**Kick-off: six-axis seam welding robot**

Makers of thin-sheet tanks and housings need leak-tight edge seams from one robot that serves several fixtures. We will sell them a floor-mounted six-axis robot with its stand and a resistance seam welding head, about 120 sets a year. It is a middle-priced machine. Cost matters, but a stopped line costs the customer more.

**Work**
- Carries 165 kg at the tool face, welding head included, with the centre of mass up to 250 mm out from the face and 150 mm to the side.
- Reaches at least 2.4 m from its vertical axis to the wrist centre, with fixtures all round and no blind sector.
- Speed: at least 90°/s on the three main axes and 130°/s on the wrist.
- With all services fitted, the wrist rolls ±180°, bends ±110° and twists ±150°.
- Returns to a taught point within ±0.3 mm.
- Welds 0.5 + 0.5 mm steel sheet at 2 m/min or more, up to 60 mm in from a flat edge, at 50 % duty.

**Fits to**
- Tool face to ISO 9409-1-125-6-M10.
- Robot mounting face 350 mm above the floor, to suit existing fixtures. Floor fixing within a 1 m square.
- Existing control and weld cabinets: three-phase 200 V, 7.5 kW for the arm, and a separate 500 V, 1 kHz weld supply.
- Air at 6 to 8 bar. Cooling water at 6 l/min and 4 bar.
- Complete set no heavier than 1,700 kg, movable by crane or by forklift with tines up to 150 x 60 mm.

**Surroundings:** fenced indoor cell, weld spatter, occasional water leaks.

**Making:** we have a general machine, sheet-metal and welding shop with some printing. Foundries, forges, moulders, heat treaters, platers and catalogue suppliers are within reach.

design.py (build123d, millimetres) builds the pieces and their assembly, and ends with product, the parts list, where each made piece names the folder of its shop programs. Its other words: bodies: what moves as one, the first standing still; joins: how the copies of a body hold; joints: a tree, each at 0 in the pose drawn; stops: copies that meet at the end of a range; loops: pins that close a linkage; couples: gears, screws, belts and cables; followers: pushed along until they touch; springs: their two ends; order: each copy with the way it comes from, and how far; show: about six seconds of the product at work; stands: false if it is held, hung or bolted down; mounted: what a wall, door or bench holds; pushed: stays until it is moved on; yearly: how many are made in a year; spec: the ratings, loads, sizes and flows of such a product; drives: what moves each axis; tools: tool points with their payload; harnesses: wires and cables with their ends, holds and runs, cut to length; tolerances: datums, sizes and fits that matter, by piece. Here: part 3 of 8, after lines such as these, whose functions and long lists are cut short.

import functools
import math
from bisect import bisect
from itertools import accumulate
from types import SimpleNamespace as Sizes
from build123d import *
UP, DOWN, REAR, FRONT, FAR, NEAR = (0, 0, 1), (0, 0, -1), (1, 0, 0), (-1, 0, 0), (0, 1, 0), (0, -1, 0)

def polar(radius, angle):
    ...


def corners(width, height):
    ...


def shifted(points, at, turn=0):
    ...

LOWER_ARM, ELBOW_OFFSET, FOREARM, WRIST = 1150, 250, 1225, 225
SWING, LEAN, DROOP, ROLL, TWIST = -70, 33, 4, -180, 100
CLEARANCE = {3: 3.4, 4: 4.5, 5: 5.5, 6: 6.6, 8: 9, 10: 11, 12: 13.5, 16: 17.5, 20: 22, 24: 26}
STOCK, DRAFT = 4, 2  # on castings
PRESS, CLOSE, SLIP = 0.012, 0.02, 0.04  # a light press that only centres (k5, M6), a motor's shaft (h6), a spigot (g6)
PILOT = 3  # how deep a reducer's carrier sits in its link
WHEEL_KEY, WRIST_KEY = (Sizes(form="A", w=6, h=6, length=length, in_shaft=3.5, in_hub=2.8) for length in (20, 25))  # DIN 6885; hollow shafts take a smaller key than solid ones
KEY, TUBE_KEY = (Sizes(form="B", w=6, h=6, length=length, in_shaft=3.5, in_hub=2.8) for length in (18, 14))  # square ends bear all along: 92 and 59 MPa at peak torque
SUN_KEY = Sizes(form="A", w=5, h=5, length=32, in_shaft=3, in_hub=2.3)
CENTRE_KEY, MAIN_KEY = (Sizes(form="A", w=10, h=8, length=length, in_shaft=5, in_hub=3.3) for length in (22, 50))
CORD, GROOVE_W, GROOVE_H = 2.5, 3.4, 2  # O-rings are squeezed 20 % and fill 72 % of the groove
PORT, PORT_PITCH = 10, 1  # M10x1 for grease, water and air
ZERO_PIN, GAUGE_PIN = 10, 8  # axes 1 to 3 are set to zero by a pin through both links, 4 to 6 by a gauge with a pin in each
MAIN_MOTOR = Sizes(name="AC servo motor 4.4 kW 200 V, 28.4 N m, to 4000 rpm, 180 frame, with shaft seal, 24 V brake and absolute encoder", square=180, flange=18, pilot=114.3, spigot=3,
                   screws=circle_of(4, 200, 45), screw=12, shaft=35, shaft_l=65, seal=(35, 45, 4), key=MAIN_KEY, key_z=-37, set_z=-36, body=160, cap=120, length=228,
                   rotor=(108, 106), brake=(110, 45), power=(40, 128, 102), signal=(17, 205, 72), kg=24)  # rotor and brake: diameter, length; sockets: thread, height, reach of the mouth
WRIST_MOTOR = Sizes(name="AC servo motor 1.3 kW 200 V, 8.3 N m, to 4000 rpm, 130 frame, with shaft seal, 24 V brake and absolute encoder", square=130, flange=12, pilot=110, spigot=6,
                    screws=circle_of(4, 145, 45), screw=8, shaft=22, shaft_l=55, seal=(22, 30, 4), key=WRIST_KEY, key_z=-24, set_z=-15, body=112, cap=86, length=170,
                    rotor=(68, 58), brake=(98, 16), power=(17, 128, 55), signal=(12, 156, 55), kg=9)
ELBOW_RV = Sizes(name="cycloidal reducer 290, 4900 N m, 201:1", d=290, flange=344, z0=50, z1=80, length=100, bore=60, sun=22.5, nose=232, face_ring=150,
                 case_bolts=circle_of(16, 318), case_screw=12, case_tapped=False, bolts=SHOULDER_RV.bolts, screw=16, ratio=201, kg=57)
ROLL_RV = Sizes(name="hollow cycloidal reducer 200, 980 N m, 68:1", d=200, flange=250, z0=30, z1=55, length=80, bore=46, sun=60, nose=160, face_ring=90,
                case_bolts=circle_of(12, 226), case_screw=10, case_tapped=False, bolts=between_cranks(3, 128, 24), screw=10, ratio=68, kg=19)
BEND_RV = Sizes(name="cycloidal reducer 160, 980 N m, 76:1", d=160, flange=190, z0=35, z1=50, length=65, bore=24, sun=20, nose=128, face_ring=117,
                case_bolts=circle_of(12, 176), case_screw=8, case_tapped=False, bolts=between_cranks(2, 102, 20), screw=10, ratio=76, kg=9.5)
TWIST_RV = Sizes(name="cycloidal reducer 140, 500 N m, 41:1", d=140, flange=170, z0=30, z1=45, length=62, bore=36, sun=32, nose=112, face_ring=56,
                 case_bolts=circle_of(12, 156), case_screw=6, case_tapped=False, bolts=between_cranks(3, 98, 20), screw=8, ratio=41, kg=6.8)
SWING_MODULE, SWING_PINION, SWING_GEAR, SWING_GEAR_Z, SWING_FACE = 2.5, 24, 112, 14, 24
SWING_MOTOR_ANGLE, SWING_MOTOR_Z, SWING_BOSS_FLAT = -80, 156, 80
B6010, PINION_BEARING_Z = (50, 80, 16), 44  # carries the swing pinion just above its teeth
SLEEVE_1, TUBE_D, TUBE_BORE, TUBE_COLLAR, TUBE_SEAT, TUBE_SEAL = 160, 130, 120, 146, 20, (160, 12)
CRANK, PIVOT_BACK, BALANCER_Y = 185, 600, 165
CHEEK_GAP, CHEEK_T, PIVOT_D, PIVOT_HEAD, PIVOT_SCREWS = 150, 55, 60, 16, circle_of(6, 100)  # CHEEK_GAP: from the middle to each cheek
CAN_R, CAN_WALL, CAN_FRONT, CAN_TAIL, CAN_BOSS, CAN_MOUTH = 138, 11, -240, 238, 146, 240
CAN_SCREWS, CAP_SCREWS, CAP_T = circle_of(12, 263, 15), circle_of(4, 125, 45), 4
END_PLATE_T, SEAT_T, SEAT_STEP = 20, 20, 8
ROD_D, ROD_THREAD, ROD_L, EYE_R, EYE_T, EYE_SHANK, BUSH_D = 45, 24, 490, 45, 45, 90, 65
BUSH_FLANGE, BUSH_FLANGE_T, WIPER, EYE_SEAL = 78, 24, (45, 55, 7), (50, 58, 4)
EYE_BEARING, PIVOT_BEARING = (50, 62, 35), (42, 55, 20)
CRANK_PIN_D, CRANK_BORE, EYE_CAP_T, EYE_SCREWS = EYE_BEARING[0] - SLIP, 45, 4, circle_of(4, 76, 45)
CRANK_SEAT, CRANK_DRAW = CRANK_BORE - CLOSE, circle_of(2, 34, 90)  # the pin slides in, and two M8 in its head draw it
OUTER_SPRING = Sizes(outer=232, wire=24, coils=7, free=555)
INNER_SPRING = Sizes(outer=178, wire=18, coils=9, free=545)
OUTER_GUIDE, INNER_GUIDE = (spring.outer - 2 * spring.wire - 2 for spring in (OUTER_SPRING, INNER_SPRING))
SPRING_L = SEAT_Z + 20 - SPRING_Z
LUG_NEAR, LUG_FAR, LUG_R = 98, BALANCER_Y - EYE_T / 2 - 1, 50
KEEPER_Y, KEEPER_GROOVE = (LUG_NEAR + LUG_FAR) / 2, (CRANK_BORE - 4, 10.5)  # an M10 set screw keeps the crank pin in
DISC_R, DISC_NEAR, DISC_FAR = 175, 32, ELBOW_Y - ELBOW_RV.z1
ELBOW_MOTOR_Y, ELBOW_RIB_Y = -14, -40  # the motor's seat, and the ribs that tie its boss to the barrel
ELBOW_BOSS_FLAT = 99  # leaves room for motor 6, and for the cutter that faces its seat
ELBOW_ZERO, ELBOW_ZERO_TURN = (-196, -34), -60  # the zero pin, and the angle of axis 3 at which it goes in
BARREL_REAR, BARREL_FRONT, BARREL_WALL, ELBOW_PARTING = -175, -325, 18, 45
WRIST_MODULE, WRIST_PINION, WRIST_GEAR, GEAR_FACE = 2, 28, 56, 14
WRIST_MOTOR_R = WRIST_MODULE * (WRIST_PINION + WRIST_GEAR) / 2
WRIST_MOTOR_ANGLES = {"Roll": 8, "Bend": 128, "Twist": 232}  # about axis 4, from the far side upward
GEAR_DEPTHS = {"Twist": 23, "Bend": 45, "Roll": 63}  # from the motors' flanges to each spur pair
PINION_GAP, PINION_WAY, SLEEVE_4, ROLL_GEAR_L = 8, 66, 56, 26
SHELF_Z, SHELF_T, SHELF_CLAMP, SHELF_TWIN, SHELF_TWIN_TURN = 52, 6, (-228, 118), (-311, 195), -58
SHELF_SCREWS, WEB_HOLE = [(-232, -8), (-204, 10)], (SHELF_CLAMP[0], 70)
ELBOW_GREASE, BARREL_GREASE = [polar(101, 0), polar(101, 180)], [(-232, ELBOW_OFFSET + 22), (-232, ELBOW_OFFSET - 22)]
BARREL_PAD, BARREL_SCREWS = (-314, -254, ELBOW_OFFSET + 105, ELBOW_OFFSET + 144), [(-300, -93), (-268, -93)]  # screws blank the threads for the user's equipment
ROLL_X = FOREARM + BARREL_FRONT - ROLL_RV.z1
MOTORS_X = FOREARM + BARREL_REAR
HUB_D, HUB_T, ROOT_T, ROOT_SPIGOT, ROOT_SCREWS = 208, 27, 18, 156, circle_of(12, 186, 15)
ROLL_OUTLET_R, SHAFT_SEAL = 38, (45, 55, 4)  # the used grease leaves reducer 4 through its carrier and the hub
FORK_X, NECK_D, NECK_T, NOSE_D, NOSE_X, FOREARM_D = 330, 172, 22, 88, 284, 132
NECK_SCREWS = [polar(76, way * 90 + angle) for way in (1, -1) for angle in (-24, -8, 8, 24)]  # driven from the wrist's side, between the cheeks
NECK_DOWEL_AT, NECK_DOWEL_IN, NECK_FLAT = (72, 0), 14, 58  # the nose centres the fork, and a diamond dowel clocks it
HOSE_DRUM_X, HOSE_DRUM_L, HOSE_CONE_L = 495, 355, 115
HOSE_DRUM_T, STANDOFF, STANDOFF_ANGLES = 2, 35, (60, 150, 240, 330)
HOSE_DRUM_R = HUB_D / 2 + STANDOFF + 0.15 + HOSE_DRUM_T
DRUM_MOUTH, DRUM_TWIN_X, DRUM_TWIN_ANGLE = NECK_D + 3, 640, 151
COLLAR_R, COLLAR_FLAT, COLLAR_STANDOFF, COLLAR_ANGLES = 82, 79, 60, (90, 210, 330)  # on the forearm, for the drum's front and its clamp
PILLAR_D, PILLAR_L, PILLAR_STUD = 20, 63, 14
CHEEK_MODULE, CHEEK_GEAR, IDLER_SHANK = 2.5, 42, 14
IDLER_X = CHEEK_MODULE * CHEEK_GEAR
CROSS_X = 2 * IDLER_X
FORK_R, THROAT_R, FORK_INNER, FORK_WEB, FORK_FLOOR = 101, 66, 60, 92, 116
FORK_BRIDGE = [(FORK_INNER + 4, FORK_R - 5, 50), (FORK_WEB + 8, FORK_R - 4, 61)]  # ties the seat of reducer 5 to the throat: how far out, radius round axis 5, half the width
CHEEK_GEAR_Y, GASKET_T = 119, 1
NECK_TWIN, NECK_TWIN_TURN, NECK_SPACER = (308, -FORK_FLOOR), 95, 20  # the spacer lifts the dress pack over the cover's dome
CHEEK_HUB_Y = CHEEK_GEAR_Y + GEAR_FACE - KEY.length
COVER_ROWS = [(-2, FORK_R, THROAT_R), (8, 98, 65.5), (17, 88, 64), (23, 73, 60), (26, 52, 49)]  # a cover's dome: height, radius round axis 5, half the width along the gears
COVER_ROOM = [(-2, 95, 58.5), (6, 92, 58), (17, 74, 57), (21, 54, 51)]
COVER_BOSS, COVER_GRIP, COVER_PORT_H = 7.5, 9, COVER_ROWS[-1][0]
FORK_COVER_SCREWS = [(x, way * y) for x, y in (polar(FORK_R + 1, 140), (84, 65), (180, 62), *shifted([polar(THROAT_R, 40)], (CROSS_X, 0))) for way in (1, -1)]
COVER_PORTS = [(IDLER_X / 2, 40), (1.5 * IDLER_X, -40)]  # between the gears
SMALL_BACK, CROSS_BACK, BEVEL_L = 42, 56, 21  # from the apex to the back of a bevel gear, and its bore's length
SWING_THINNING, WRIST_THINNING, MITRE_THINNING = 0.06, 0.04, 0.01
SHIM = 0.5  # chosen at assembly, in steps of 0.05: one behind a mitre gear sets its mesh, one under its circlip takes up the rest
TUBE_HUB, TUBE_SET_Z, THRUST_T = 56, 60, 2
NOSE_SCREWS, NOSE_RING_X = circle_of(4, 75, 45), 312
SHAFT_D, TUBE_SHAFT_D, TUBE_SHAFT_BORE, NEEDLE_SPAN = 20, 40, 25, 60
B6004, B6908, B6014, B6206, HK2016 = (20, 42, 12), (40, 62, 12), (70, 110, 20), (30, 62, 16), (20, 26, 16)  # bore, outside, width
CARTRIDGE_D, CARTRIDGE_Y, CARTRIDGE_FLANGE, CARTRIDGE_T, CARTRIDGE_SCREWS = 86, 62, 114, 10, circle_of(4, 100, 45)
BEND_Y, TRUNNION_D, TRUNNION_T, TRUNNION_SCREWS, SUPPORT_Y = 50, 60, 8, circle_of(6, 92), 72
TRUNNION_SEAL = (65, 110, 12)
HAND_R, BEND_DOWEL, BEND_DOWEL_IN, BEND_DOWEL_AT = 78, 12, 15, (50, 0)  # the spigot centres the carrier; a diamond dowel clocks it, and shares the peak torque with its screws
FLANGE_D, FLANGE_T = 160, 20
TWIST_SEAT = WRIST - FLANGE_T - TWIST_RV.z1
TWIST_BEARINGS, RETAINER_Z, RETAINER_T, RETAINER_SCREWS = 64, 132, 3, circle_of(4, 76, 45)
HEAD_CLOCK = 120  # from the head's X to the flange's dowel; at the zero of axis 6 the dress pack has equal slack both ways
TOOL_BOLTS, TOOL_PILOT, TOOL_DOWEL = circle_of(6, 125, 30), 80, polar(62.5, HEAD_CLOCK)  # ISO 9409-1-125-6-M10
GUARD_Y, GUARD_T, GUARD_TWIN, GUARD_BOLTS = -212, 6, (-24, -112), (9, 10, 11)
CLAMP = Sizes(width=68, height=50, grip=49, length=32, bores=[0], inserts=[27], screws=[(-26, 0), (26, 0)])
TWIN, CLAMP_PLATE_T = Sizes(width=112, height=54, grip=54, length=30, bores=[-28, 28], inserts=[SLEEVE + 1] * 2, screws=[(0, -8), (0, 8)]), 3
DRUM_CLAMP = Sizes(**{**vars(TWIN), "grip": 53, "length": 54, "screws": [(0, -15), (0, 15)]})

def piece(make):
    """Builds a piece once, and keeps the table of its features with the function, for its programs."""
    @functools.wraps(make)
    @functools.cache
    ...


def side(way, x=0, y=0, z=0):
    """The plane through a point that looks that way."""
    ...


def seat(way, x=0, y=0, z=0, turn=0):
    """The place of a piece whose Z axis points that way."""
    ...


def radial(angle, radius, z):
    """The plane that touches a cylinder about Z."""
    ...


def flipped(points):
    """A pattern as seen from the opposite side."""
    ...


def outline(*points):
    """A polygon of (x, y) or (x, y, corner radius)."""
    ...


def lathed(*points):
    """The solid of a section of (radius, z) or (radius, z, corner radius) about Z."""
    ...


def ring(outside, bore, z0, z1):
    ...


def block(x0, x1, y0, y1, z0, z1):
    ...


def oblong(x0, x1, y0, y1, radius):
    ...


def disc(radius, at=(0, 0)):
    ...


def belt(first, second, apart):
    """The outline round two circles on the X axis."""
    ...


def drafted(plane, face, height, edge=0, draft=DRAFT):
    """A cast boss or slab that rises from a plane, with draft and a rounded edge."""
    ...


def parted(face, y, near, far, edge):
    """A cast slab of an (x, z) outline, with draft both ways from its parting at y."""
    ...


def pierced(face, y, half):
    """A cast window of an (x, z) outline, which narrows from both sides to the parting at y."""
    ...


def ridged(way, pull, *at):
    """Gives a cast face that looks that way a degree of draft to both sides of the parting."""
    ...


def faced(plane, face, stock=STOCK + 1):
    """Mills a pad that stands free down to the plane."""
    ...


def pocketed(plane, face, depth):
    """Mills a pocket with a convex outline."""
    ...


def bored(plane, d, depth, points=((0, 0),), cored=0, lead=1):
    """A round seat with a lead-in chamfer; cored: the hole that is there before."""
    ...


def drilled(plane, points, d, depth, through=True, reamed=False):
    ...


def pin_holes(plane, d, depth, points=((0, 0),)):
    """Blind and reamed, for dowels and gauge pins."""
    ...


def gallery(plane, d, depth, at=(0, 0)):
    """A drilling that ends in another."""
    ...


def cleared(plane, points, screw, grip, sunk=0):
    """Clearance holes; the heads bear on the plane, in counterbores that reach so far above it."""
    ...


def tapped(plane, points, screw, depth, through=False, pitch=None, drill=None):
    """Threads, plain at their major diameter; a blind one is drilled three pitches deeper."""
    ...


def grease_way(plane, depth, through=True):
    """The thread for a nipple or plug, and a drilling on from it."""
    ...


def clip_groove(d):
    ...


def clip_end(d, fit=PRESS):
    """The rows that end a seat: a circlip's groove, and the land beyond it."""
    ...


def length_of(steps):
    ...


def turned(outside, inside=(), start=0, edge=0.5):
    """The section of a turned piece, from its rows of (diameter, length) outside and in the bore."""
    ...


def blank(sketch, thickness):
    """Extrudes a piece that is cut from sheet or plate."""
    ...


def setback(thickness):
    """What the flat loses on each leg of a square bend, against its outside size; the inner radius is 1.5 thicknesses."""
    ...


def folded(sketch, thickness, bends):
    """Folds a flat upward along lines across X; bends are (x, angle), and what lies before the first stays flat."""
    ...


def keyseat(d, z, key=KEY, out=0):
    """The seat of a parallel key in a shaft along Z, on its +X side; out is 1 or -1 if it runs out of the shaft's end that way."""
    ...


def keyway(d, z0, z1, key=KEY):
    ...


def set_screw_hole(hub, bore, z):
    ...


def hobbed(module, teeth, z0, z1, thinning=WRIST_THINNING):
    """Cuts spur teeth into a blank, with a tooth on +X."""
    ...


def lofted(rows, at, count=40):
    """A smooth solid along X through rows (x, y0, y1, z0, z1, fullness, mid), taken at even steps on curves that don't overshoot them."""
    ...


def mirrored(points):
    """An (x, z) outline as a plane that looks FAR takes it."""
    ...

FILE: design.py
@piece
def make_balancer_end_plate():
    with BuildPart() as plate:
        revolve(turned([(2 * CAN_R + 10, END_PLATE_T), (CAN_MOUTH - 0.1, 4), (OUTER_GUIDE, SEAT_STEP), (INNER_GUIDE, 12)], [(BUSH_D, END_PLATE_T + 24)], -END_PLATE_T, 1), Axis.Z)
        cleared(side(DOWN, z=-END_PLATE_T), CAN_SCREWS, 10, END_PLATE_T)
    return plate.part


BUSH_PORT = radial(90, BUSH_FLANGE / 2, -9.5)


@piece
def make_balancer_bush():
    bore = ROD_D + 0.15  # pressing in closes it by 0.07
    with BuildPart() as bush:
        revolve(turned([(BUSH_FLANGE, BUSH_FLANGE_T), (BUSH_D + 0.09, 44), (BUSH_D - 1, 46)], [WIPER[1:], (bore, 4), (bore + 3, 7), (bore, 96)], -BUSH_FLANGE_T, 1), Axis.Z)
        grease_way(BUSH_PORT, (BUSH_FLANGE - ROD_D) / 2)
    return bush.part


@piece
def make_balancer_rod():
    with BuildPart() as rod:
        revolve(turned([(ROD_THREAD, 26), (19.5, 6), (ROD_D, ROD_L), (30 - SLIP, 34), (19.5, 6), (ROD_THREAD, 25)], start=-32, edge=1.4), Axis.Z)
        drilled(radial(0, ROD_D / 2, 20), [(0, 0)], 10, ROD_D)  # for the bar that holds it while eye and nut are tightened
    return rod.part


@piece
def make_spring_seat():
    with BuildPart() as plate:
        revolve(turned([(INNER_GUIDE, 12), (OUTER_GUIDE, SEAT_STEP), (234, SEAT_T)], [(30, 20 + SEAT_T)], edge=1), Axis.Z)
    return plate.part

@piece
def make_rod_eye():
    with BuildPart() as eye:
        with BuildSketch() as flat:
            Circle(EYE_R)
            Rectangle(EYE_SHANK + 3, 56, align=(Align.MIN, Align.CENTER))
            fillet(flat.vertices().filter_by_position(Axis.X, 10, EYE_R), 20)
        blank(flat.sketch, EYE_T)
        bored(side(UP, z=EYE_T), EYE_BEARING[1] - 0.03, (EYE_T + EYE_BEARING[2]) / 2)  # P6
        bored(side(UP, z=(EYE_T - EYE_BEARING[2]) / 2), EYE_SEAL[1], (EYE_T - EYE_BEARING[2]) / 2 + 0.5, lead=0)
        tapped(side(UP, z=EYE_T), EYE_SCREWS, 4, 8)
        end = side(REAR, EYE_SHANK, 0, EYE_T / 2)
        faced(end, oblong(-31, 31, -23, 23, 1))
        tapped(end, [(0, 0)], ROD_THREAD, 36)
    return eye.part


@piece
def make_eye_cap():
    """Keeps the needle bearing against its shoulder, and holds one of its seals."""
    spigot = (EYE_T - EYE_BEARING[2]) / 2 - 0.05
    with BuildPart() as cap:
        revolve(turned([(EYE_BEARING[1] - 0.2, spigot), (2 * EYE_R - 2, EYE_CAP_T)], [(EYE_SEAL[1], spigot), (EYE_BEARING[0] + 3, EYE_CAP_T)], -spigot), Axis.Z)
        cleared(side(UP, z=EYE_CAP_T), EYE_SCREWS, 4, EYE_CAP_T)
    return cap.part


def spring_tube(spring, length):
    with BuildPart() as tube:
        add(ring(spring.outer, spring.outer - 2 * spring.wire, 0, length))
    return tube.part


@piece
def make_outer_spring():
    return spring_tube(OUTER_SPRING, SPRING_L)


@piece
def make_inner_spring():
    return spring_tube(INNER_SPRING, SPRING_L - 2 * SEAT_STEP)


@piece
def make_balancer_cap():
    with BuildPart() as cap:
        with BuildSketch() as flat:
            Circle(73)
            with Locations(*CAP_SCREWS):
                Circle(CLEARANCE[6] / 2, mode=Mode.SUBTRACT)
            with Locations((38, 0)):
                Circle(2.5, mode=Mode.SUBTRACT)  # breather
        blank(flat.sketch, CAP_T)
    return cap.part


@piece
def make_pivot_pin():
    """Z points outward from the cheek's face."""
    shank = CHEEK_GAP + CHEEK_T - CAN_BOSS - 0.3
    with BuildPart() as pin:
        revolve(turned([(PIVOT_BEARING[0] - SLIP, 21), (PIVOT_D - SLIP, shank), (126, 10), (62, PIVOT_HEAD - 10)], start=-shank - 21, edge=1), Axis.Z)
        cleared(side(UP, z=10), PIVOT_SCREWS, 8, 10)
        track = -shank - 0.3 - PIVOT_BEARING[2] / 2
        tapped(side(UP, z=PIVOT_HEAD), [(0, 0)], PORT, 8, pitch=PORT_PITCH, drill=PIVOT_HEAD - track + 2)
        drilled(radial(180, PIVOT_BEARING[0] / 2, track), [(0, 0)], 3, PIVOT_BEARING[0] / 2 - 3)  # the grease comes out on the unloaded side
    return pin.part


CRANK_LAND = CRANK_SEAT, KEEPER_Y - LUG_NEAR - KEEPER_GROOVE[1] / 2
CRANK_STEPS = [CRANK_LAND, KEEPER_GROOVE, CRANK_LAND, (CRANK_PIN_D, EYE_T + EYE_CAP_T + 2), (64, 10)]


@piece
def make_crank_pin():
    length, track = length_of(CRANK_STEPS), BALANCER_Y - LUG_NEAR
    with BuildPart() as pin:
        revolve(turned(CRANK_STEPS, edge=1), Axis.Z)
        tapped(side(UP, z=length), [(0, 0)], PORT, 8, pitch=PORT_PITCH, drill=length - track + 2)
        tapped(side(UP, z=length), CRANK_DRAW, 8, 10)
        drilled(radial(180, EYE_BEARING[0] / 2, track), [(0, 0)], 3, EYE_BEARING[0] / 2 - 3)  # the grease comes out on the unloaded side
    return pin.part


# ================================================================ Elbow housing
ELBOW_FRAME = [(-30, -112, 8), (-140, -103, 60), (-246, -58, 86), (-286, 50, 76), (-286, 135, 8), (-186, 135, 8), (-176, 108, 8), (-50, 96, 8)]
ELBOW_HOLLOW = [(-80, -83, 12), (-138, -80, 40), (-231, -43, 56), (-262, 50, 50), (-262, 100, 14), (-206, 100, 14), (-190, 76, 14), (-80, 70, 12)]


def motor_points(*names):
    return [polar(WRIST_MOTOR_R, WRIST_MOTOR_ANGLES[name]) for name in names or WRIST_MOTOR_ANGLES]


BARREL_SEAT = Pos(0, ELBOW_PARTING, BARREL_PAD[3]) * Rot(DRAFT, 0, 0)


@functools.cache
def flatted(radius, top):
    return (disc(radius) & outline((-radius, -radius - 1), (radius, -radius - 1), (radius + 1, top), (-radius - 1, top))).faces()[0]


def elbow_housing_casting():
    """The disc for reducer 3 with the boss of its motor, a ribbed web, and the barrel with the wrist's spur gears."""
    z = ELBOW_OFFSET
    web = [(-60, -150, 40), (-250, -60, 90), (-298, 40, 120), (-316, 112, 60), (-316, 170, 10), (-190, 170, 10), (-150, 120, 20), (-20, 120, 10)]
    rows = [(x, z - high, z + high, -far, near, (n, n), -ELBOW_PARTING) for x, high, near, far, n in (
        (BARREL_FRONT - STOCK, 140, 136, 134, 2.5), (-290, 143, 139, 142, 2.7), (-240, 143, 139, 150, 3.4), (BARREL_REAR - 3, 142, 134, 150, 5))]
    with BuildPart() as casting:
        add(lofted(rows, side(NEAR), 8))
        add(seat(FAR) * lathed((0, DISC_NEAR + 3), (146, DISC_NEAR + 3, 2), (150, DISC_NEAR, 2), (DISC_R - 1, DISC_NEAR, 9),
                               (DISC_R, ELBOW_PARTING), (DISC_R - 1, DISC_FAR + STOCK), (141, DISC_FAR + STOCK), (139, 52, 4), (0, 52)))
        add(drafted(side(NEAR, y=DISC_NEAR + 8), flatted(123, ELBOW_BOSS_FLAT), DISC_NEAR + 8 - ELBOW_MOTOR_Y + STOCK))
        slab = parted(outline(*web), ELBOW_PARTING, ELBOW_PARTING - DISC_NEAR - 1, DISC_FAR - 3 - ELBOW_PARTING, 6)
        add(slab - seat(FAR) * ring(320, 0, 0, 100))
        frame = drafted(side(NEAR, y=DISC_NEAR + 8), outline(*ELBOW_FRAME), DISC_NEAR + 8 - ELBOW_RIB_Y, 4)
        hollow = drafted(side(FAR, y=ELBOW_RIB_Y - 1), outline(*mirrored(ELBOW_HOLLOW)), DISC_NEAR + 1 - ELBOW_RIB_Y, 6)
        add(frame - hollow - seat(FAR) * lathed((0, -60), (230, -60), (126, ELBOW_MOTOR_Y + 4), (112, ELBOW_MOTOR_Y + 4), (112, 60), (0, 60)))
        add(drafted(side(NEAR, y=53), flatted(108, ELBOW_BOSS_FLAT - 18), 33 - ELBOW_MOTOR_Y, 4), mode=Mode.SUBTRACT)
        add(drafted(side(FAR, y=60), oblong(-246, -186, -24, 24, 8), DISC_FAR + STOCK - 60))
        add(drafted(side(NEAR, y=ELBOW_PARTING), oblong(*BARREL_PAD, 6), 110, 2))
        for y, up in motor_points():
            add(seat(REAR, BARREL_REAR - 25, y, z + up) * Solid.extrude(oblong(-63, 63, -63, 63, 16), (0, 0, 25 + STOCK)))
        pierced(disc(26, WEB_HOLE), ELBOW_PARTING, 30)
    return casting.part


@functools.cache
def elbow_housing_cores():
    back = BARREL_REAR - BARREL_WALL
    room = lathed((0, -400), (95, -400), (95, -297), (114, -295), (120, -289), (120, back - 3), (117, back), (25, back), (22, back + 6), (0, back + 6))
    return [seat(REAR, z=ELBOW_OFFSET) * room.fuse(*(Pos(*at) * ring(PINION_WAY - 8, 0, back - 1, BARREL_REAR + 20) for at in motor_points()))]


@piece
def make_elbow_housing():
    with BuildPart() as housing:
        add(elbow_housing_casting())
        add(elbow_housing_cores(), mode=Mode.SUBTRACT)
        # axis 3
        far, near = side(FAR, y=DISC_FAR), side(NEAR, y=ELBOW_MOTOR_Y)
        bored(far.offset(STOCK + 1), 2 * DISC_R + 2, STOCK + 1, cored=270, lead=0)
        bored(far, ELBOW_RV.d, ELBOW_RV.length - ELBOW_RV.z1 + 2, cored=268)
        tapped(far, ELBOW_RV.case_bolts, ELBOW_RV.case_screw, 23, drill=DISC_FAR - DISC_NEAR + 4)
        faced(far, oblong(-248, -184, -26, 26, 2))
        tapped(far, flipped(SHELF_SCREWS), 8, 16)
        drilled(far, flipped([ELBOW_ZERO]), ZERO_PIN, DISC_FAR - DISC_NEAR + 6, reamed=True)
        faced(near, disc(122))
        bored(near, MAIN_MOTOR.pilot, 22)
        tapped(near, MAIN_MOTOR.screws, MAIN_MOTOR.screw, 19)
        ports = near.offset(-5)
        bored(near, 20, 5, ELBOW_GREASE, lead=0)
        tapped(ports, ELBOW_GREASE, PORT, 10, pitch=PORT_PITCH, drill=20)
        ports = side(NEAR, y=-135)
        bored(ports.offset(5), 20, 5, BARREL_GREASE, lead=0)
        tapped(ports, BARREL_GREASE, PORT, 10, pitch=PORT_PITCH, drill=20)
        # axis 4
        front = side(FRONT, BARREL_FRONT, 0, ELBOW_OFFSET)
        faced(front, disc(165) - disc(90))
        bored(front, ROLL_RV.d, ROLL_RV.length - ROLL_RV.z1 + 6, cored=186)  # right through into the cored room
        tapped(front, ROLL_RV.case_bolts, ROLL_RV.case_screw, 18)
        pin_holes(side(UP, BARREL_FRONT + 40, 0, ELBOW_OFFSET + 143), GAUGE_PIN, 14)
        tapped(Plane(BARREL_SEAT), BARREL_SCREWS, 10, 15)
        for y, up in motor_points():
            pad = side(REAR, BARREL_REAR, y, ELBOW_OFFSET + up)
            pocketed(pad.offset(STOCK + 1), oblong(-64, 64, -64, 64, 12), STOCK + 1)
            bored(pad, WRIST_MOTOR.pilot, WRIST_MOTOR.spigot + 1, cored=PINION_WAY - 8)
            bored(pad.offset(-WRIST_MOTOR.spigot - 1), PINION_WAY, BARREL_WALL - WRIST_MOTOR.spigot + 1, cored=PINION_WAY - 8, lead=0)
            tapped(pad, WRIST_MOTOR.screws, WRIST_MOTOR.screw, 15, drill=20)
    return housing.part


@piece
def make_cable_shelf():
    """An angle on the web's far side that carries the clamps. In the flat, X runs up to the bend and Y along the forearm."""
    line = SHELF_Z - setback(SHELF_T) + SHELF_T
    with BuildPart() as shelf:
        with BuildSketch() as flat:
            add(outline((-22, -246, 6), (line + 5, -246, 6), (line + 26, -278, 20), (line + 120, -342, 15), (line + 165, -305, 15),
                        (line + 54, -250, 12), (line + 50, -186, 6), (-22, -186, 6)))
            with Locations(*((z, x) for x, z in SHELF_SCREWS)):
                Circle(CLEARANCE[8] / 2, mode=Mode.SUBTRACT)
        folded(flat.sketch, SHELF_T, [(line - SHELF_T, 90)])
        tapped(side(REAR, SHELF_Z, 0, -DISC_FAR), [*shifted(CLAMP.screws, SHELF_CLAMP), *shifted(TWIN.screws, SHELF_TWIN, SHELF_TWIN_TURN)], 6, SHELF_T, through=True)
    return shelf.part


# ================================================================ Forearm; Z of the forearm itself is the distance from the wrist centre
ROOT_X, STANDOFF_X = ROLL_X - HUB_T, ROLL_X - HUB_T / 2
SEALS_X, HUB_OUTLET = (NOSE_X + B6908[2] + 5, ROOT_X + 8), radial(0, HUB_D / 2, 16)  # the backs of the bend shaft's two seals


@functools.cache
def forearm_casting():
    r = FOREARM_D / 2
    with BuildPart() as casting:
        add(lathed((0, NOSE_X - 6), (NOSE_D / 2 + 3, NOSE_X - 6), (NOSE_D / 2 + 3, FORK_X - 6, 3), (NECK_D / 2 + 3, FORK_X - 2), (NECK_D / 2 + 3, FORK_X + NECK_T + 2),
                   (r, FORK_X + NECK_T + 5, 2), (r, 520, 400), (r + 14, ROOT_X - 70, 200), (r + 14, ROOT_X - ROOT_T - 5, 2), (HUB_D / 2 + 3, ROOT_X - ROOT_T - 2),
                   (HUB_D / 2 + 3, ROOT_X + 6), (0, ROOT_X + 6)))
        collar = Pos(0, 0, DRUM_TWIN_X) * lathed((0, -44), (r, -44), (COLLAR_R, -28, 3), (COLLAR_R, 28, 3), (r, 44), (0, 44))
        add(collar - [radial(angle, COLLAR_FLAT, DRUM_TWIN_X).location * block(-50, 50, -30, 30, 0, 9) for angle in (DRUM_TWIN_ANGLE, *COLLAR_ANGLES)])
        ridged(DOWN, REAR, 0, 0, NOSE_X - STOCK)
        ridged(UP, REAR, 0, 0, ROOT_X + STOCK)
    return casting.part


@functools.cache
def forearm_cores():
    r = FOREARM_D / 2 - 10
    return [lathed((0, NOSE_X - 60), (25, NOSE_X - 60), (25, NOSE_X + 22), (32, NOSE_X + 32), (32, FORK_X), (r, FORK_X + 40), (r, 520),
                   (r + 14, ROOT_X - 70), (r + 14, ROOT_X + 70), (0, ROOT_X + 70))]


@piece
def make_forearm():
    r = FOREARM_D / 2
    with BuildPart() as forearm:
        add(forearm_casting())
        add(forearm_cores(), mode=Mode.SUBTRACT)
        nose, neck, root, race = NOSE_D / 2 - SLIP / 2, NECK_D / 2, HUB_D / 2, B6908[1] / 2
        seal, shoulder = SHAFT_SEAL[1] / 2, NOSE_X + B6908[2]
        add(lathed((0, SEALS_X[0]), (seal, SEALS_X[0]), (seal, shoulder), (race, shoulder), (race, NOSE_X + 1), (race + 1, NOSE_X), (nose - 1, NOSE_X), (nose, NOSE_X + 1),
                   (nose, FORK_X), (neck, FORK_X), (neck, FORK_X + NECK_T), (r + 2, FORK_X + NECK_T), (r + 2, FORK_X + 40), (120, FORK_X + 40), (120, ROOT_X - 30),
                   (r + 16, ROOT_X - 30), (r + 16, ROOT_X - ROOT_T), (root, ROOT_X - ROOT_T), (root, ROOT_X), (ROOT_SPIGOT / 2 + 1, ROOT_X), (ROOT_SPIGOT / 2, ROOT_X - 1),
                   (ROOT_SPIGOT / 2, ROOT_X - 6), (0, ROOT_X - 6)), mode=Mode.INTERSECT)  # as turned
        add(ring(NOSE_D + 1, NOSE_D - 2 * GROOVE_H, NOSE_RING_X, NOSE_RING_X + GROOVE_W), mode=Mode.SUBTRACT)
        tapped(side(DOWN, z=NOSE_X), NOSE_SCREWS, 4, 11)
        tapped(side(DOWN, z=FORK_X), NECK_SCREWS, 10, NECK_T, through=True)
        pin_holes(side(DOWN, z=FORK_X), 12, NECK_DOWEL_IN + 1, [NECK_DOWEL_AT])
        tapped(radial(DRUM_TWIN_ANGLE, COLLAR_FLAT, DRUM_TWIN_X), shifted(DRUM_CLAMP.screws, (0, 0), 90), 10, 19, through=True)
        for angle in COLLAR_ANGLES:
            tapped(radial(angle, COLLAR_FLAT, DRUM_TWIN_X), [(0, 0)], 6, 18, through=True)
        cleared(side(UP, z=ROOT_X), ROOT_SCREWS, 10, ROOT_T)
    return forearm.part


@piece
def make_forearm_hub():
    """Between reducer 4 and the forearm; the rear bearing of the bend shaft floats in it, 1 mm each way."""
    with BuildPart() as hub:
        revolve(turned([(ROOT_SPIGOT - SLIP, 5), (HUB_D, HUB_T + PILOT)],
                       [(146, 12), (SHAFT_SEAL[1], HUB_T - 9 - B6908[2]), (B6908[1], B6908[2] + 2), (ROLL_RV.nose, PILOT)], -5, 1), Axis.Z)
        grease_way(HUB_OUTLET, HUB_D / 2 - ROLL_OUTLET_R, through=False)
        gallery(side(UP, z=HUB_T), 6, 14, (ROLL_OUTLET_R, 0))
        pin_holes(radial(90 + ROLL, HUB_D / 2, HUB_T / 2), GAUGE_PIN, 12)
        cleared(side(DOWN, z=7), ROLL_RV.bolts, ROLL_RV.screw, HUB_T - 7)
        tapped(side(DOWN), ROOT_SCREWS, 10, 20)
        for angle in STANDOFF_ANGLES:
            tapped(radial(angle, HUB_D / 2, HUB_T / 2), [(0, 0)], 6, 14)
    return hub.part


def hose_drum_inside():
    r = HOSE_DRUM_R - HOSE_DRUM_T
    return outline((0, 0), (NECK_D / 2 + 7, 0, 4), (r, HOSE_CONE_L, 58), (r, HOSE_DRUM_L), (0, HOSE_DRUM_L))


@piece
def make_hose_drum():
    """The hoses wind on it as axis 4 turns, and its cone leads them down to the forearm."""
    with BuildPart() as drum:
        with BuildSketch(Plane.XZ):
            add(hose_drum_inside())
            offset(amount=HOSE_DRUM_T)
            add(hose_drum_inside(), mode=Mode.SUBTRACT)
            add(outline(*shifted(corners(200, 2 * HOSE_DRUM_L), (DRUM_MOUTH / 2 + 100, 0))), mode=Mode.INTERSECT)
        revolve(axis=Axis.Z)
        for angle, x in (*((angle, STANDOFF_X) for angle in STANDOFF_ANGLES), *((angle, DRUM_TWIN_X) for angle in COLLAR_ANGLES)):
            cleared(radial(angle, HOSE_DRUM_R, x - HOSE_DRUM_X), [(0, 0)], 6, HOSE_DRUM_T + 1)
        pillars = [(DRUM_TWIN_ANGLE, DRUM_TWIN_X + y) for _, y in DRUM_CLAMP.screws]
        for angle, x in (*pillars, (0, STANDOFF_X + 2), (90 + ROLL, STANDOFF_X)):  # and for the hub's grease plug and gauge pin
            drilled(radial(angle, HOSE_DRUM_R, x - HOSE_DRUM_X), [(0, 0)], PILLAR_D + 2, HOSE_DRUM_T + 2)
    return drum.part


@piece
def make_clamp_pillar():
    """Two carry the drum's clamp on the forearm itself."""
    with BuildPart() as pillar:
        revolve(turned([(10, PILLAR_STUD - 3.5), (7.7, 3.5), (PILLAR_D, PILLAR_L)], start=-PILLAR_STUD, edge=0.7), Axis.Z)
        tapped(side(UP, z=PILLAR_L), [(0, 0)], 6, 14)
        drilled(radial(0, PILLAR_D / 2, PILLAR_L / 2), [(0, 0)], 6, PILLAR_D)  # for the bar that tightens it
    return pillar.part


@piece
def make_clamp_spacer():
    with BuildPart() as spacer:
        with BuildSketch() as flat:
            RectangleRounded(36, TWIN.length, 10)
        blank(flat.sketch, NECK_SPACER)
        cleared(side(UP, z=NECK_SPACER), TWIN.screws, 6, NECK_SPACER)
    return spacer.part


# ================================================================ Wrist
def cheek_outline(big=FORK_R, small=THROAT_R, blend=70):
    """A disc round axis 5 that runs out in a strip along the gears."""
    centre = Vector(math.sqrt((big + blend) ** 2 - (small + blend) ** 2), small + blend)
    a, b, c = centre * (big / (big + blend)), Vector(centre.X, small), Vector(CROSS_X, small)
    middle = centre + ((a + b) / 2 - centre).normalized() * blend
    half = [Edge.make_three_point_arc(a, middle, b), Edge.make_line(b, c)]
    return Face(Wire([Edge.make_three_point_arc(a, (-big, 0), (a.X, -a.Y)), *(edge.mirror(Plane.XZ) for edge in half),
                      Edge.make_three_point_arc((c.X, -c.Y), (CROSS_X + small, 0), c), *half[::-1]]))


# Each cover has a vent and a nipple; the hand's nipple feeds its bevel gears and reducer 6, and each of these has an outlet. The threads are tapered
HAND_PORT, HAND_INLET = side(UP, 0, 10, HAND_R + 0.5), side(FAR, 0, TWIST_RV.flange / 2 + 0.5, -RETAINER_Z - 2)
FLANGE_OUTLET = radial(240, FLANGE_D / 2, 14)


@functools.cache
def wrist_fork_casting():
    with BuildPart() as casting:
        for way in (NEAR, FAR):
            cheek = Solid.extrude(cheek_outline(), (0, 0, FORK_FLOOR + STOCK - FORK_WEB))
            add(seat(way, y=way[1] * FORK_WEB) * cheek.fillet(18, cheek.faces().sort_by(Axis.Z)[0].edges()))
            add([seat(way) * Pos(*at) * lathed((0, FORK_WEB + 5), (COVER_BOSS - 3, FORK_WEB + 5), (COVER_BOSS, FORK_WEB + 8), (COVER_BOSS, FORK_FLOOR + STOCK), (0, FORK_FLOOR + STOCK))
                 for at in FORK_COVER_SCREWS])
            add(seat(way) * lathed((0, FORK_INNER - 2), (95, FORK_INNER), (FORK_R - 2, FORK_INNER + 4), (FORK_R - 1, FORK_FLOOR), (0, FORK_FLOOR)))
        add(seat(NEAR) * Solid.make_loft([(Pos(0, 0, y) * cheek_outline(*sizes)).outer_wire() for y, *sizes in FORK_BRIDGE], ruled=True))
        add(seat(FAR, CROSS_X) * ring(2 * THROAT_R - 8, 0, -FORK_FLOOR, FORK_FLOOR))
        add(seat(REAR) * lathed((0, CROSS_X), (60, CROSS_X), (80, FORK_X - 75, 40), (80, FORK_X - 34), (NECK_D / 2, FORK_X - 26), (NECK_D / 2, FORK_X + 6), (0, FORK_X + 6)))
        ridged(REAR, UP, FORK_X + STOCK, 0, 0)
        add(seat(NEAR, NECK_TWIN[0]) * lathed((0, 60), (20, 60), (16, STOCK - NECK_TWIN[1]), (0, STOCK - NECK_TWIN[1])))
    return casting.part


@functools.cache
def wrist_fork_cores():
    """The throat's two crossing bores, and in each cheek the hole on axis 5."""
    cross = ring(CARTRIDGE_D - 8, 0, -130, 130) + ring(CARTRIDGE_D + 10, 0, -CROSS_BACK, CROSS_BACK)
    core = (seat(FAR, CROSS_X) * cross).fuse(seat(REAR) * (ring(NOSE_D - 8, 0, CROSS_X, FORK_X + 50) + ring(NOSE_D + 2, 0, CROSS_X, NOSE_X - 2)))
    return [core, seat(NEAR) * lathed((0, 40), (76, 40), (76, 89), (91, 89), (91, 130), (0, 130)), seat(FAR) * ring(B6014[1] - 8, 0, -45, 130)]


@piece
def make_wrist_fork():
    with BuildPart() as fork:
        add(wrist_fork_casting())
        add(wrist_fork_cores(), mode=Mode.SUBTRACT)
        for way in (NEAR, FAR):
            floor = side(way).offset(FORK_FLOOR)
            faced(floor, oblong(-FORK_R - 2, 95, -FORK_R - 2, FORK_R + 2, 40))
            faced(floor, oblong(80, CROSS_X + THROAT_R + 3, -THROAT_R - 12, THROAT_R + 12, 16))
            bored(floor, CARTRIDGE_FLANGE + 1, CARTRIDGE_T, [(CROSS_X, 0)], cored=74, lead=0)
            bored(floor.offset(-CARTRIDGE_T), CARTRIDGE_D, FORK_FLOOR - CARTRIDGE_T - CROSS_BACK + 1, [(CROSS_X, 0)], cored=76)
            tapped(floor.offset(-CARTRIDGE_T), shifted(CARTRIDGE_SCREWS, (CROSS_X, 0)), 5, 13)
            bored(floor, IDLER_SHANK, 20, [(IDLER_X, 0)], lead=0.5)
            tapped(floor, FORK_COVER_SCREWS, 5, 12)
        flange = side(NEAR).offset(BEND_Y + BEND_RV.z0)
        bored(side(NEAR).offset(FORK_FLOOR), BEND_RV.flange + 1, FORK_FLOOR - BEND_Y - BEND_RV.z0, cored=148, lead=0)
        bored(flange, BEND_RV.d, 28, cored=148)
        tapped(flange, BEND_RV.case_bolts, BEND_RV.case_screw, 17)
        bored(side(FAR).offset(FORK_FLOOR), B6014[1] - PRESS, 59, cored=98)
        faced(side(NEAR, *NECK_TWIN), disc(19))
        tapped(side(NEAR, *NECK_TWIN), shifted(TWIN.screws, (0, 0), NECK_TWIN_TURN), 6, 14)
        end = side(REAR, FORK_X)
        faced(end, disc(NECK_D / 2 + 2) - disc(32))
        bored(end, NOSE_D, FORK_X - NOSE_X + 3, cored=78)
        cleared(end, NECK_SCREWS, 10, NECK_T)
        pin_holes(end, 12, 16, [NECK_DOWEL_AT])
        for way in (UP, DOWN):
            pocketed(side(way).offset(NECK_D / 2 + 1), oblong(CROSS_X - 8, FORK_X - NECK_T, -76, 76, 11), NECK_D / 2 + 1 - NECK_FLAT)
        pin_holes(side(UP, 0, (FORK_INNER + FORK_WEB) / 2, 100), GAUGE_PIN, 13)
    return fork.part


def cover_bosses():
    foot = COVER_ROWS[0][0]
    return [Pos(*at) * lathed((0, foot), (COVER_BOSS, foot), (COVER_BOSS - 0.5, 22), (COVER_BOSS - 2.2, 24), (0, 24)) for at in FORK_COVER_SCREWS]


@functools.cache
def fork_cover_casting():
    """A dome over a cheek's three gears, with a boss for each screw."""
    return Solid.make_loft([(Pos(0, 0, z) * cheek_outline(*sizes)).outer_wire() for z, *sizes in COVER_ROWS]).fuse(*cover_bosses())


@functools.cache
def fork_cover_cores():
    """The hollow with its print; it leaves the wall thick at the ports."""
    foot, big, small = COVER_ROOM[0]
    room = Solid.make_loft([(Pos(0, 0, z) * cheek_outline(*sizes)).outer_wire() for z, *sizes in ((foot - 30, big - 1.5, small - 1.5), *COVER_ROOM)], ruled=True)
    return [room - cover_bosses() - [drafted(side(DOWN, *at, COVER_PORT_H), disc(9.5), 10) for at in COVER_PORTS]]


@piece
def make_fork_cover():
    with BuildPart() as cover:
        add(fork_cover_casting())
        add(fork_cover_cores(), mode=Mode.SUBTRACT)
        faced(side(DOWN), belt(FORK_R + 11, THROAT_R + 11, CROSS_X), -COVER_ROWS[0][0])
        cleared(side(UP, z=COVER_GRIP), FORK_COVER_SCREWS, 5, COVER_GRIP, sunk=COVER_PORT_H - COVER_GRIP)
        tapped(side(UP, z=COVER_PORT_H), COVER_PORTS, PORT, 10, through=True, pitch=PORT_PITCH)
    return cover.part


@piece
def make_fork_gasket():
    with BuildPart() as gasket:
        with BuildSketch() as flat:
            add(cheek_outline())
            add(cheek_outline(*COVER_ROOM[0][1:]), mode=Mode.SUBTRACT)
            with Locations(*FORK_COVER_SCREWS):
                Circle(COVER_BOSS)
                Circle(CLEARANCE[5] / 2, mode=Mode.SUBTRACT)
        blank(flat.sketch, GASKET_T)
    return gasket.part


@functools.cache
def bend_housing_casting():
    """A barrel on axis 5, and a neck that flares to the seat of reducer 6."""
    with BuildPart() as casting:
        add(seat(FAR) * lathed((0, -BEND_Y - 10), (HAND_R, -BEND_Y - 10), (HAND_R, BEND_Y + 6), (0, BEND_Y + 6)))
        ridged(NEAR, REAR, 0, -BEND_Y - PILOT - STOCK, 0)
        ridged(FAR, REAR, 0, BEND_Y + STOCK, 0)
        add(seat(DOWN) * lathed((0, 20), (48, 20), (48, 90, 20), (56, 108, 8), (TWIST_RV.flange / 2, 120, 6), (TWIST_RV.flange / 2, TWIST_SEAT + 6), (0, TWIST_SEAT + 6)))
        ridged(DOWN, REAR, 0, 0, -TWIST_SEAT - STOCK)
    return casting.part


@functools.cache
def bend_housing_cores():
    room = seat(FAR) * lathed((0, -28), (55, -28), (60, -23), (60, 27), (55, 32), (26, 32), (26, 95), (0, 95))
    return [room + seat(DOWN) * lathed((0, 40), (25, 40), (25, RETAINER_Z + 3), (44, RETAINER_Z + 3), (44, 144), (66, 144), (66, 210), (0, 210))]

@piece
def make_bend_housing():
    with BuildPart() as housing:
        add(bend_housing_casting())
        add(bend_housing_cores(), mode=Mode.SUBTRACT)
        tapped(HAND_PORT, [(0, 0)], PORT, 10, pitch=PORT_PITCH, drill=21)
        tapped(HAND_INLET, [(0, 0)], PORT, 10, pitch=PORT_PITCH, drill=42)
        pin_holes(side(FRONT, -HAND_R, BEND_Y - 9), GAUGE_PIN, 12)
        pin_holes(side(FRONT, -TWIST_RV.flange / 2, 0, -RETAINER_Z - 2), GAUGE_PIN, 12)
        near, far, below = side(NEAR).offset(BEND_Y + PILOT), side(FAR).offset(BEND_Y), side(DOWN).offset(TWIST_SEAT)
        faced(below, disc(TWIST_RV.flange / 2 + 2) - disc(60), STOCK + 2)
        recess = TWIST_RV.length - TWIST_RV.z1 + 2
        bored(below, TWIST_RV.d, recess, cored=84)
        bored(below.offset(-recess), 94, TWIST_SEAT - recess - RETAINER_Z, cored=46, lead=0)
        bored(side(DOWN).offset(RETAINER_Z), B6206[1], RETAINER_Z - TWIST_BEARINGS, cored=46)
        bored(side(DOWN).offset(TWIST_BEARINGS), 56, TWIST_BEARINGS - 24, cored=46, lead=0)
        tapped(side(DOWN).offset(RETAINER_Z), RETAINER_SCREWS, 5, 11)
        tapped(below, TWIST_RV.case_bolts, TWIST_RV.case_screw, 13)
        faced(near, disc(80), STOCK + 2)
        bored(near, BEND_RV.nose, PILOT)
        tapped(near.offset(-PILOT), BEND_RV.bolts, BEND_RV.screw, 22, through=True)
        pin_holes(near.offset(-PILOT), BEND_DOWEL, BEND_DOWEL_IN + 1, [BEND_DOWEL_AT])
        faced(far, disc(80), STOCK + 2)
        bored(far, TRUNNION_D, 19, cored=48)
        tapped(far, TRUNNION_SCREWS, 6, 18, through=True)
    return housing.part


@piece
def make_tool_flange():
    """Its face is ISO 9409-1-125-6-M10."""
    with BuildPart() as flange:
        revolve(turned([(FLANGE_D, FLANGE_T + PILOT)], [(TOOL_PILOT, 8), (0, FLANGE_T - 8), (TWIST_RV.nose, PILOT)], edge=1), Axis.Z)
        cleared(side(DOWN, z=11), TWIST_RV.bolts, TWIST_RV.screw, FLANGE_T - 11, sunk=11)
        tapped(side(DOWN), TOOL_BOLTS, 10, 13)
        pin_holes(side(DOWN), 10, 10, flipped([TOOL_DOWEL]))
        pin_holes(radial(180 + HEAD_CLOCK, FLANGE_D / 2, FLANGE_T / 2), GAUGE_PIN, 10)
        grease_way(FLANGE_OUTLET, FLANGE_D / 2 - 14, through=False)
        gallery(side(UP, z=FLANGE_T), 6, 7, polar(14, 240))
    return flange.part


@piece
def make_hose_guard():
    """Shields the hoses beside axis 5. In the flat, X runs outward from axis 6, then up, and Y is the wrist's X."""
    foot = TWIST_SEAT + TWIST_RV.z1 - TWIST_RV.z0 + GUARD_T
    line = -GUARD_Y + GUARD_T - setback(GUARD_T)
    level = line - setback(GUARD_T) + foot  # where the flat passes axis 5
    holes = [(-y, x) for x, y in (TWIST_RV.case_bolts[k] for k in GUARD_BOLTS)]
    with BuildPart() as guard:
        with BuildSketch() as flat:
            add(outline((25, -9), (95, -9, 10), (135, 20, 20), (level - 148, 20, 6), (level - 138, -80, 30), (level - 102, -130, 12), (level + 8, -70, 20), (level + 38, -62, 10), (level + 68, 6, 20),
                        (level + 56, 88, 15), (level + 8, 78, 40), (level - 60, 92, 60), (level - 150, 80, 30), (25, 80, 5)))
            Circle(TWIST_RV.d / 2 + 1, mode=Mode.SUBTRACT)
        folded(flat.sketch, GUARD_T, [(line, 90)])
        cleared(side(DOWN), flipped(holes), 6, GUARD_T)
        tapped(side(FRONT, -GUARD_Y, GUARD_TWIN[0], foot + GUARD_TWIN[1]), TWIN.screws, 6, GUARD_T, through=True)
    return guard.part


# ================================================================ Gears, shafts and their cartridges
def gear_d(module, teeth):
    return module * (teeth + 2)


def spur_gear(module, teeth, face, bore, key=KEY, hub=(), set_z=0, thinning=WRIST_THINNING):
    """Teeth from z = 0 up, then the steps of the hub, with its set screw; keyed right through."""
    length = face + length_of(hub)
    with BuildPart() as gear:
        revolve(turned([(gear_d(module, teeth), face), *hub], [(bore, length)]), Axis.Z)
        keyway(bore, 0, length, key)
        if set_z:
            set_screw_hole(hub[-1][0], bore, set_z)
        hobbed(module, teeth, 0, face, thinning)
    return gear.part


SWING_PINION_Z, ROLL_SET_Z = SWING_GEAR_Z - SWING_MOTOR_Z - 1, (GEAR_FACE + ROLL_GEAR_L) / 2


@piece
def make_centre_gear():
    return spur_gear(SWING_MODULE, SWING_GEAR, SWING_FACE, SLEEVE_1, CENTRE_KEY, thinning=SWING_THINNING)


@piece
def make_swing_pinion():
    face, seat_z = SWING_FACE + 2, PINION_BEARING_Z - SWING_GEAR_Z + 1
    hub = [(53.5, seat_z - face), (B6010[0] + PRESS, B6010[2]), *clip_end(B6010[0]), (B6010[0] - 0.5, 67)]
    return spur_gear(SWING_MODULE, SWING_PINION, face, MAIN_MOTOR.shaft, MAIN_KEY, hub, MAIN_MOTOR.set_z - SWING_PINION_Z, SWING_THINNING)


@piece
def make_roll_gear():
    return spur_gear(WRIST_MODULE, WRIST_GEAR, GEAR_FACE, SLEEVE_4, TUBE_KEY, [(74, ROLL_GEAR_L - GEAR_FACE)], ROLL_SET_Z)


@piece
def make_bend_gear():
    return spur_gear(WRIST_MODULE, WRIST_GEAR, GEAR_FACE, TUBE_SHAFT_D, TUBE_KEY)


@piece
def make_twist_gear():
    return spur_gear(WRIST_MODULE, WRIST_GEAR, GEAR_FACE, SHAFT_D, hub=[(34, KEY.length - GEAR_FACE)])


def wrist_pinion(axis):
    reach = GEAR_DEPTHS[axis] + GEAR_FACE
    return spur_gear(WRIST_MODULE, WRIST_PINION, GEAR_FACE, WRIST_MOTOR.shaft, WRIST_KEY, [(40, GEAR_DEPTHS[axis] - PINION_GAP)], reach + WRIST_MOTOR.set_z)


@piece
def make_roll_pinion():
    return wrist_pinion("Roll")


@piece
def make_bend_pinion():
    return wrist_pinion("Bend")


@piece
def make_twist_pinion():
    return wrist_pinion("Twist")


@piece
def make_cheek_gear():
    """Its hub looks inward, and its last step bears on a bearing's inner ring."""
    return spur_gear(CHEEK_MODULE, CHEEK_GEAR, GEAR_FACE, SHAFT_D, hub=[(34, KEY.length - GEAR_FACE - 1), (28, 1)])


SEAT_6004 = B6004[1] - PRESS, B6004[2]


@piece
def make_idler_gear():
    with BuildPart() as gear:
        revolve(turned([(54, 2), (gear_d(CHEEK_MODULE, CHEEK_GEAR), GEAR_FACE), (54, 3)], [(37, 2), SEAT_6004, *clip_end(B6004[1], -PRESS)], -2), Axis.Z)
        hobbed(CHEEK_MODULE, CHEEK_GEAR, 0, GEAR_FACE)
    return gear.part


@piece
def make_idler_pin():
    """Its head ends just under the cover, which keeps it in."""
    top = CHEEK_GEAR_Y + B6004[2]
    with BuildPart() as pin:
        revolve(turned([(IDLER_SHANK + 0.02, 19), (SHAFT_D + PRESS, top - FORK_FLOOR), (26, FORK_FLOOR + COVER_ROOM[-1][0] - top)], start=FORK_FLOOR - 19), Axis.Z)
    return pin.part


@piece
def make_gear_spacer():
    with BuildPart() as spacer:
        revolve(turned([(26.5, CHEEK_GEAR_Y - FORK_FLOOR)], [(SHAFT_D + 0.2, CHEEK_GEAR_Y - FORK_FLOOR)], edge=0.3), Axis.Z)
    return spacer.part


BEVEL_STEPS = [*clip_end(SHAFT_D)[::-1], (SHAFT_D + PRESS, BEVEL_L + 2 * SHIM)]
BEVEL_SEAT, BEVEL_KEY = length_of(BEVEL_STEPS) - SHIM, BEVEL_L - KEY.length / 2  # from the bevel gear's back to the shaft's end, and to the key
CHEEK_KEY = CHEEK_HUB_Y + KEY.length / 2


def bevel_shaft(back, bearing):
    """From a bevel gear to a cheek gear; Z is the distance from the bevel's apex."""
    with BuildPart() as shaft:
        revolve(turned([*BEVEL_STEPS, (26, bearing - back - SHIM), (SHAFT_D + PRESS, CHEEK_GEAR_Y + GEAR_FACE - bearing), *clip_end(SHAFT_D)], start=back - BEVEL_SEAT), Axis.Z)
        keyseat(SHAFT_D, back - BEVEL_KEY, out=-1)
        keyseat(SHAFT_D, CHEEK_KEY, out=1)
    return shaft.part


@piece
def make_bend_cross_shaft():
    return bevel_shaft(CROSS_BACK, CARTRIDGE_Y)


@piece
def make_twist_cross_shaft():
    return bevel_shaft(SMALL_BACK, CARTRIDGE_Y)


@piece
def make_trunnion_shaft():
    return bevel_shaft(SMALL_BACK, SMALL_BACK + 2)


TWIST_INPUT_Z, TWIST_INPUT_L, SUN_SEAT = WRIST - FLANGE_T - TWIST_RV.length, 35, 14  # the sun of reducer 6, of module 1, keeps 4 mm of rim over its keyway


@piece
def make_hand_shaft():
    """On axis 6, from the last bevel gear to the input gear of reducer 6; its collar keeps its two bearings apart."""
    journal = B6206[0] + PRESS, B6206[2]
    with BuildPart() as shaft:
        revolve(turned([*BEVEL_STEPS, (26, TWIST_BEARINGS - SMALL_BACK - SHIM), journal, (36, RETAINER_Z - TWIST_BEARINGS - 2 * B6206[2]), journal, (22, TWIST_INPUT_Z - RETAINER_Z),
                        (SUN_SEAT + PRESS, TWIST_INPUT_L), *clip_end(SUN_SEAT)], start=SMALL_BACK - BEVEL_SEAT), Axis.Z)
        keyseat(SHAFT_D, SMALL_BACK - BEVEL_KEY, out=-1)
        keyseat(SUN_SEAT, TWIST_INPUT_Z + TWIST_INPUT_L / 2, SUN_KEY)
    return shaft.part


GEAR_X = {axis: MOTORS_X - depth - GEAR_FACE for axis, depth in GEAR_DEPTHS.items()}
TUBE_FRONT, TUBE_REAR, REAR_BEARING_X = CROSS_X + SMALL_BACK + SHIM + THRUST_T + 0.1, GEAR_X["Twist"] - THRUST_T - 0.1, ROLL_X - B6908[2] - 1
NEEDLES_X = TUBE_FRONT, TUBE_FRONT + NEEDLE_SPAN, TUBE_REAR - HK2016[2]  # the front pair takes the moment of the overhung mitre gear


@piece
def make_bend_shaft():
    """The long tube that drives axis 5. Its front bearing locates it, and the rear one floats."""
    front, fit, needle, groove = NOSE_X + B6908[2] - TUBE_FRONT, TUBE_SHAFT_D + PRESS, HK2016[1] - 0.02, clip_groove(TUBE_SHAFT_D)
    before, after, track = GEAR_X["Bend"] - groove[1], GEAR_X["Bend"] + GEAR_FACE + groove[1], (SHAFT_SEAL[0], 10)
    with BuildPart() as shaft:
        revolve(turned([(fit, front), track, (SHAFT_SEAL[0] + 1, REAR_BEARING_X - TUBE_FRONT - front - 2 * track[1]), track, (fit, before - REAR_BEARING_X), groove,
                        (fit, GEAR_FACE), groove, (fit, TUBE_REAR - after)],
                       [(needle, NEEDLE_SPAN + HK2016[2]), (TUBE_SHAFT_BORE, NEEDLES_X[2] - NEEDLES_X[1] - HK2016[2]), (needle, HK2016[2])], TUBE_FRONT), Axis.Z)
        keyseat(TUBE_SHAFT_D, NOSE_X - BEVEL_KEY, TUBE_KEY)
        keyseat(TUBE_SHAFT_D, GEAR_X["Bend"] + GEAR_FACE / 2, TUBE_KEY)
    return shaft.part


@piece
def make_twist_shaft():
    """The long shaft that drives axis 6. It runs 2 mm clear inside the bend shaft, against whose ends its two gears bear through thrust washers."""
    back, end = CROSS_X + SMALL_BACK, GEAR_X["Twist"] + KEY.length
    front, rear = NEEDLES_X[1] + HK2016[2] + 1, NEEDLES_X[2] - 1
    with BuildPart() as shaft:
        revolve(turned([*clip_end(SHAFT_D)[::-1], (SHAFT_D + PRESS, SHIM + BEVEL_L + front - back), (SHAFT_D + 1, rear - front), (SHAFT_D + PRESS, end - rear), *clip_end(SHAFT_D)],
                       start=back - BEVEL_SEAT), Axis.Z)
        keyseat(SHAFT_D, CROSS_X + SMALL_BACK - BEVEL_KEY, out=-1)
        keyseat(SHAFT_D, GEAR_X["Twist"] + KEY.length / 2, out=1)
    return shaft.part


def bearing_pair(length):
    """Two seats back to back; the shaft's shoulder and its cheek gear hold both bearings against the web between them."""
    outer = B6004[2] + FORK_FLOOR - CHEEK_HUB_Y
    return [SEAT_6004, (36, length - B6004[2] - outer), (SEAT_6004[0], outer)]


@piece
def make_cartridge():
    length = FORK_FLOOR - CARTRIDGE_Y
    with BuildPart() as cartridge:
        revolve(turned([(CARTRIDGE_D - SLIP, length - CARTRIDGE_T), (CARTRIDGE_FLANGE, CARTRIDGE_T)], bearing_pair(length), CARTRIDGE_Y), Axis.Z)
        cleared(side(UP, z=FORK_FLOOR - 5), CARTRIDGE_SCREWS, 5, CARTRIDGE_T - 5, sunk=5)
    return cartridge.part


@piece
def make_trunnion():
    """Carries the bend housing in the far cheek, and the drive of axis 6 through it."""
    start, collar = SMALL_BACK + 2, clip_end(B6014[0])
    with BuildPart() as trunnion:
        revolve(turned([(TRUNNION_D - SLIP, BEND_Y - start), (106, TRUNNION_T), (78, SUPPORT_Y - BEND_Y - TRUNNION_T), (B6014[0] + PRESS, B6014[2]),
                        *collar, (TRUNNION_SEAL[0], FORK_FLOOR - SUPPORT_Y - B6014[2] - length_of(collar))], bearing_pair(FORK_FLOOR - start), start), Axis.Z)
        cleared(side(UP, z=BEND_Y + TRUNNION_T), TRUNNION_SCREWS, 6, TRUNNION_T)
    return trunnion.part
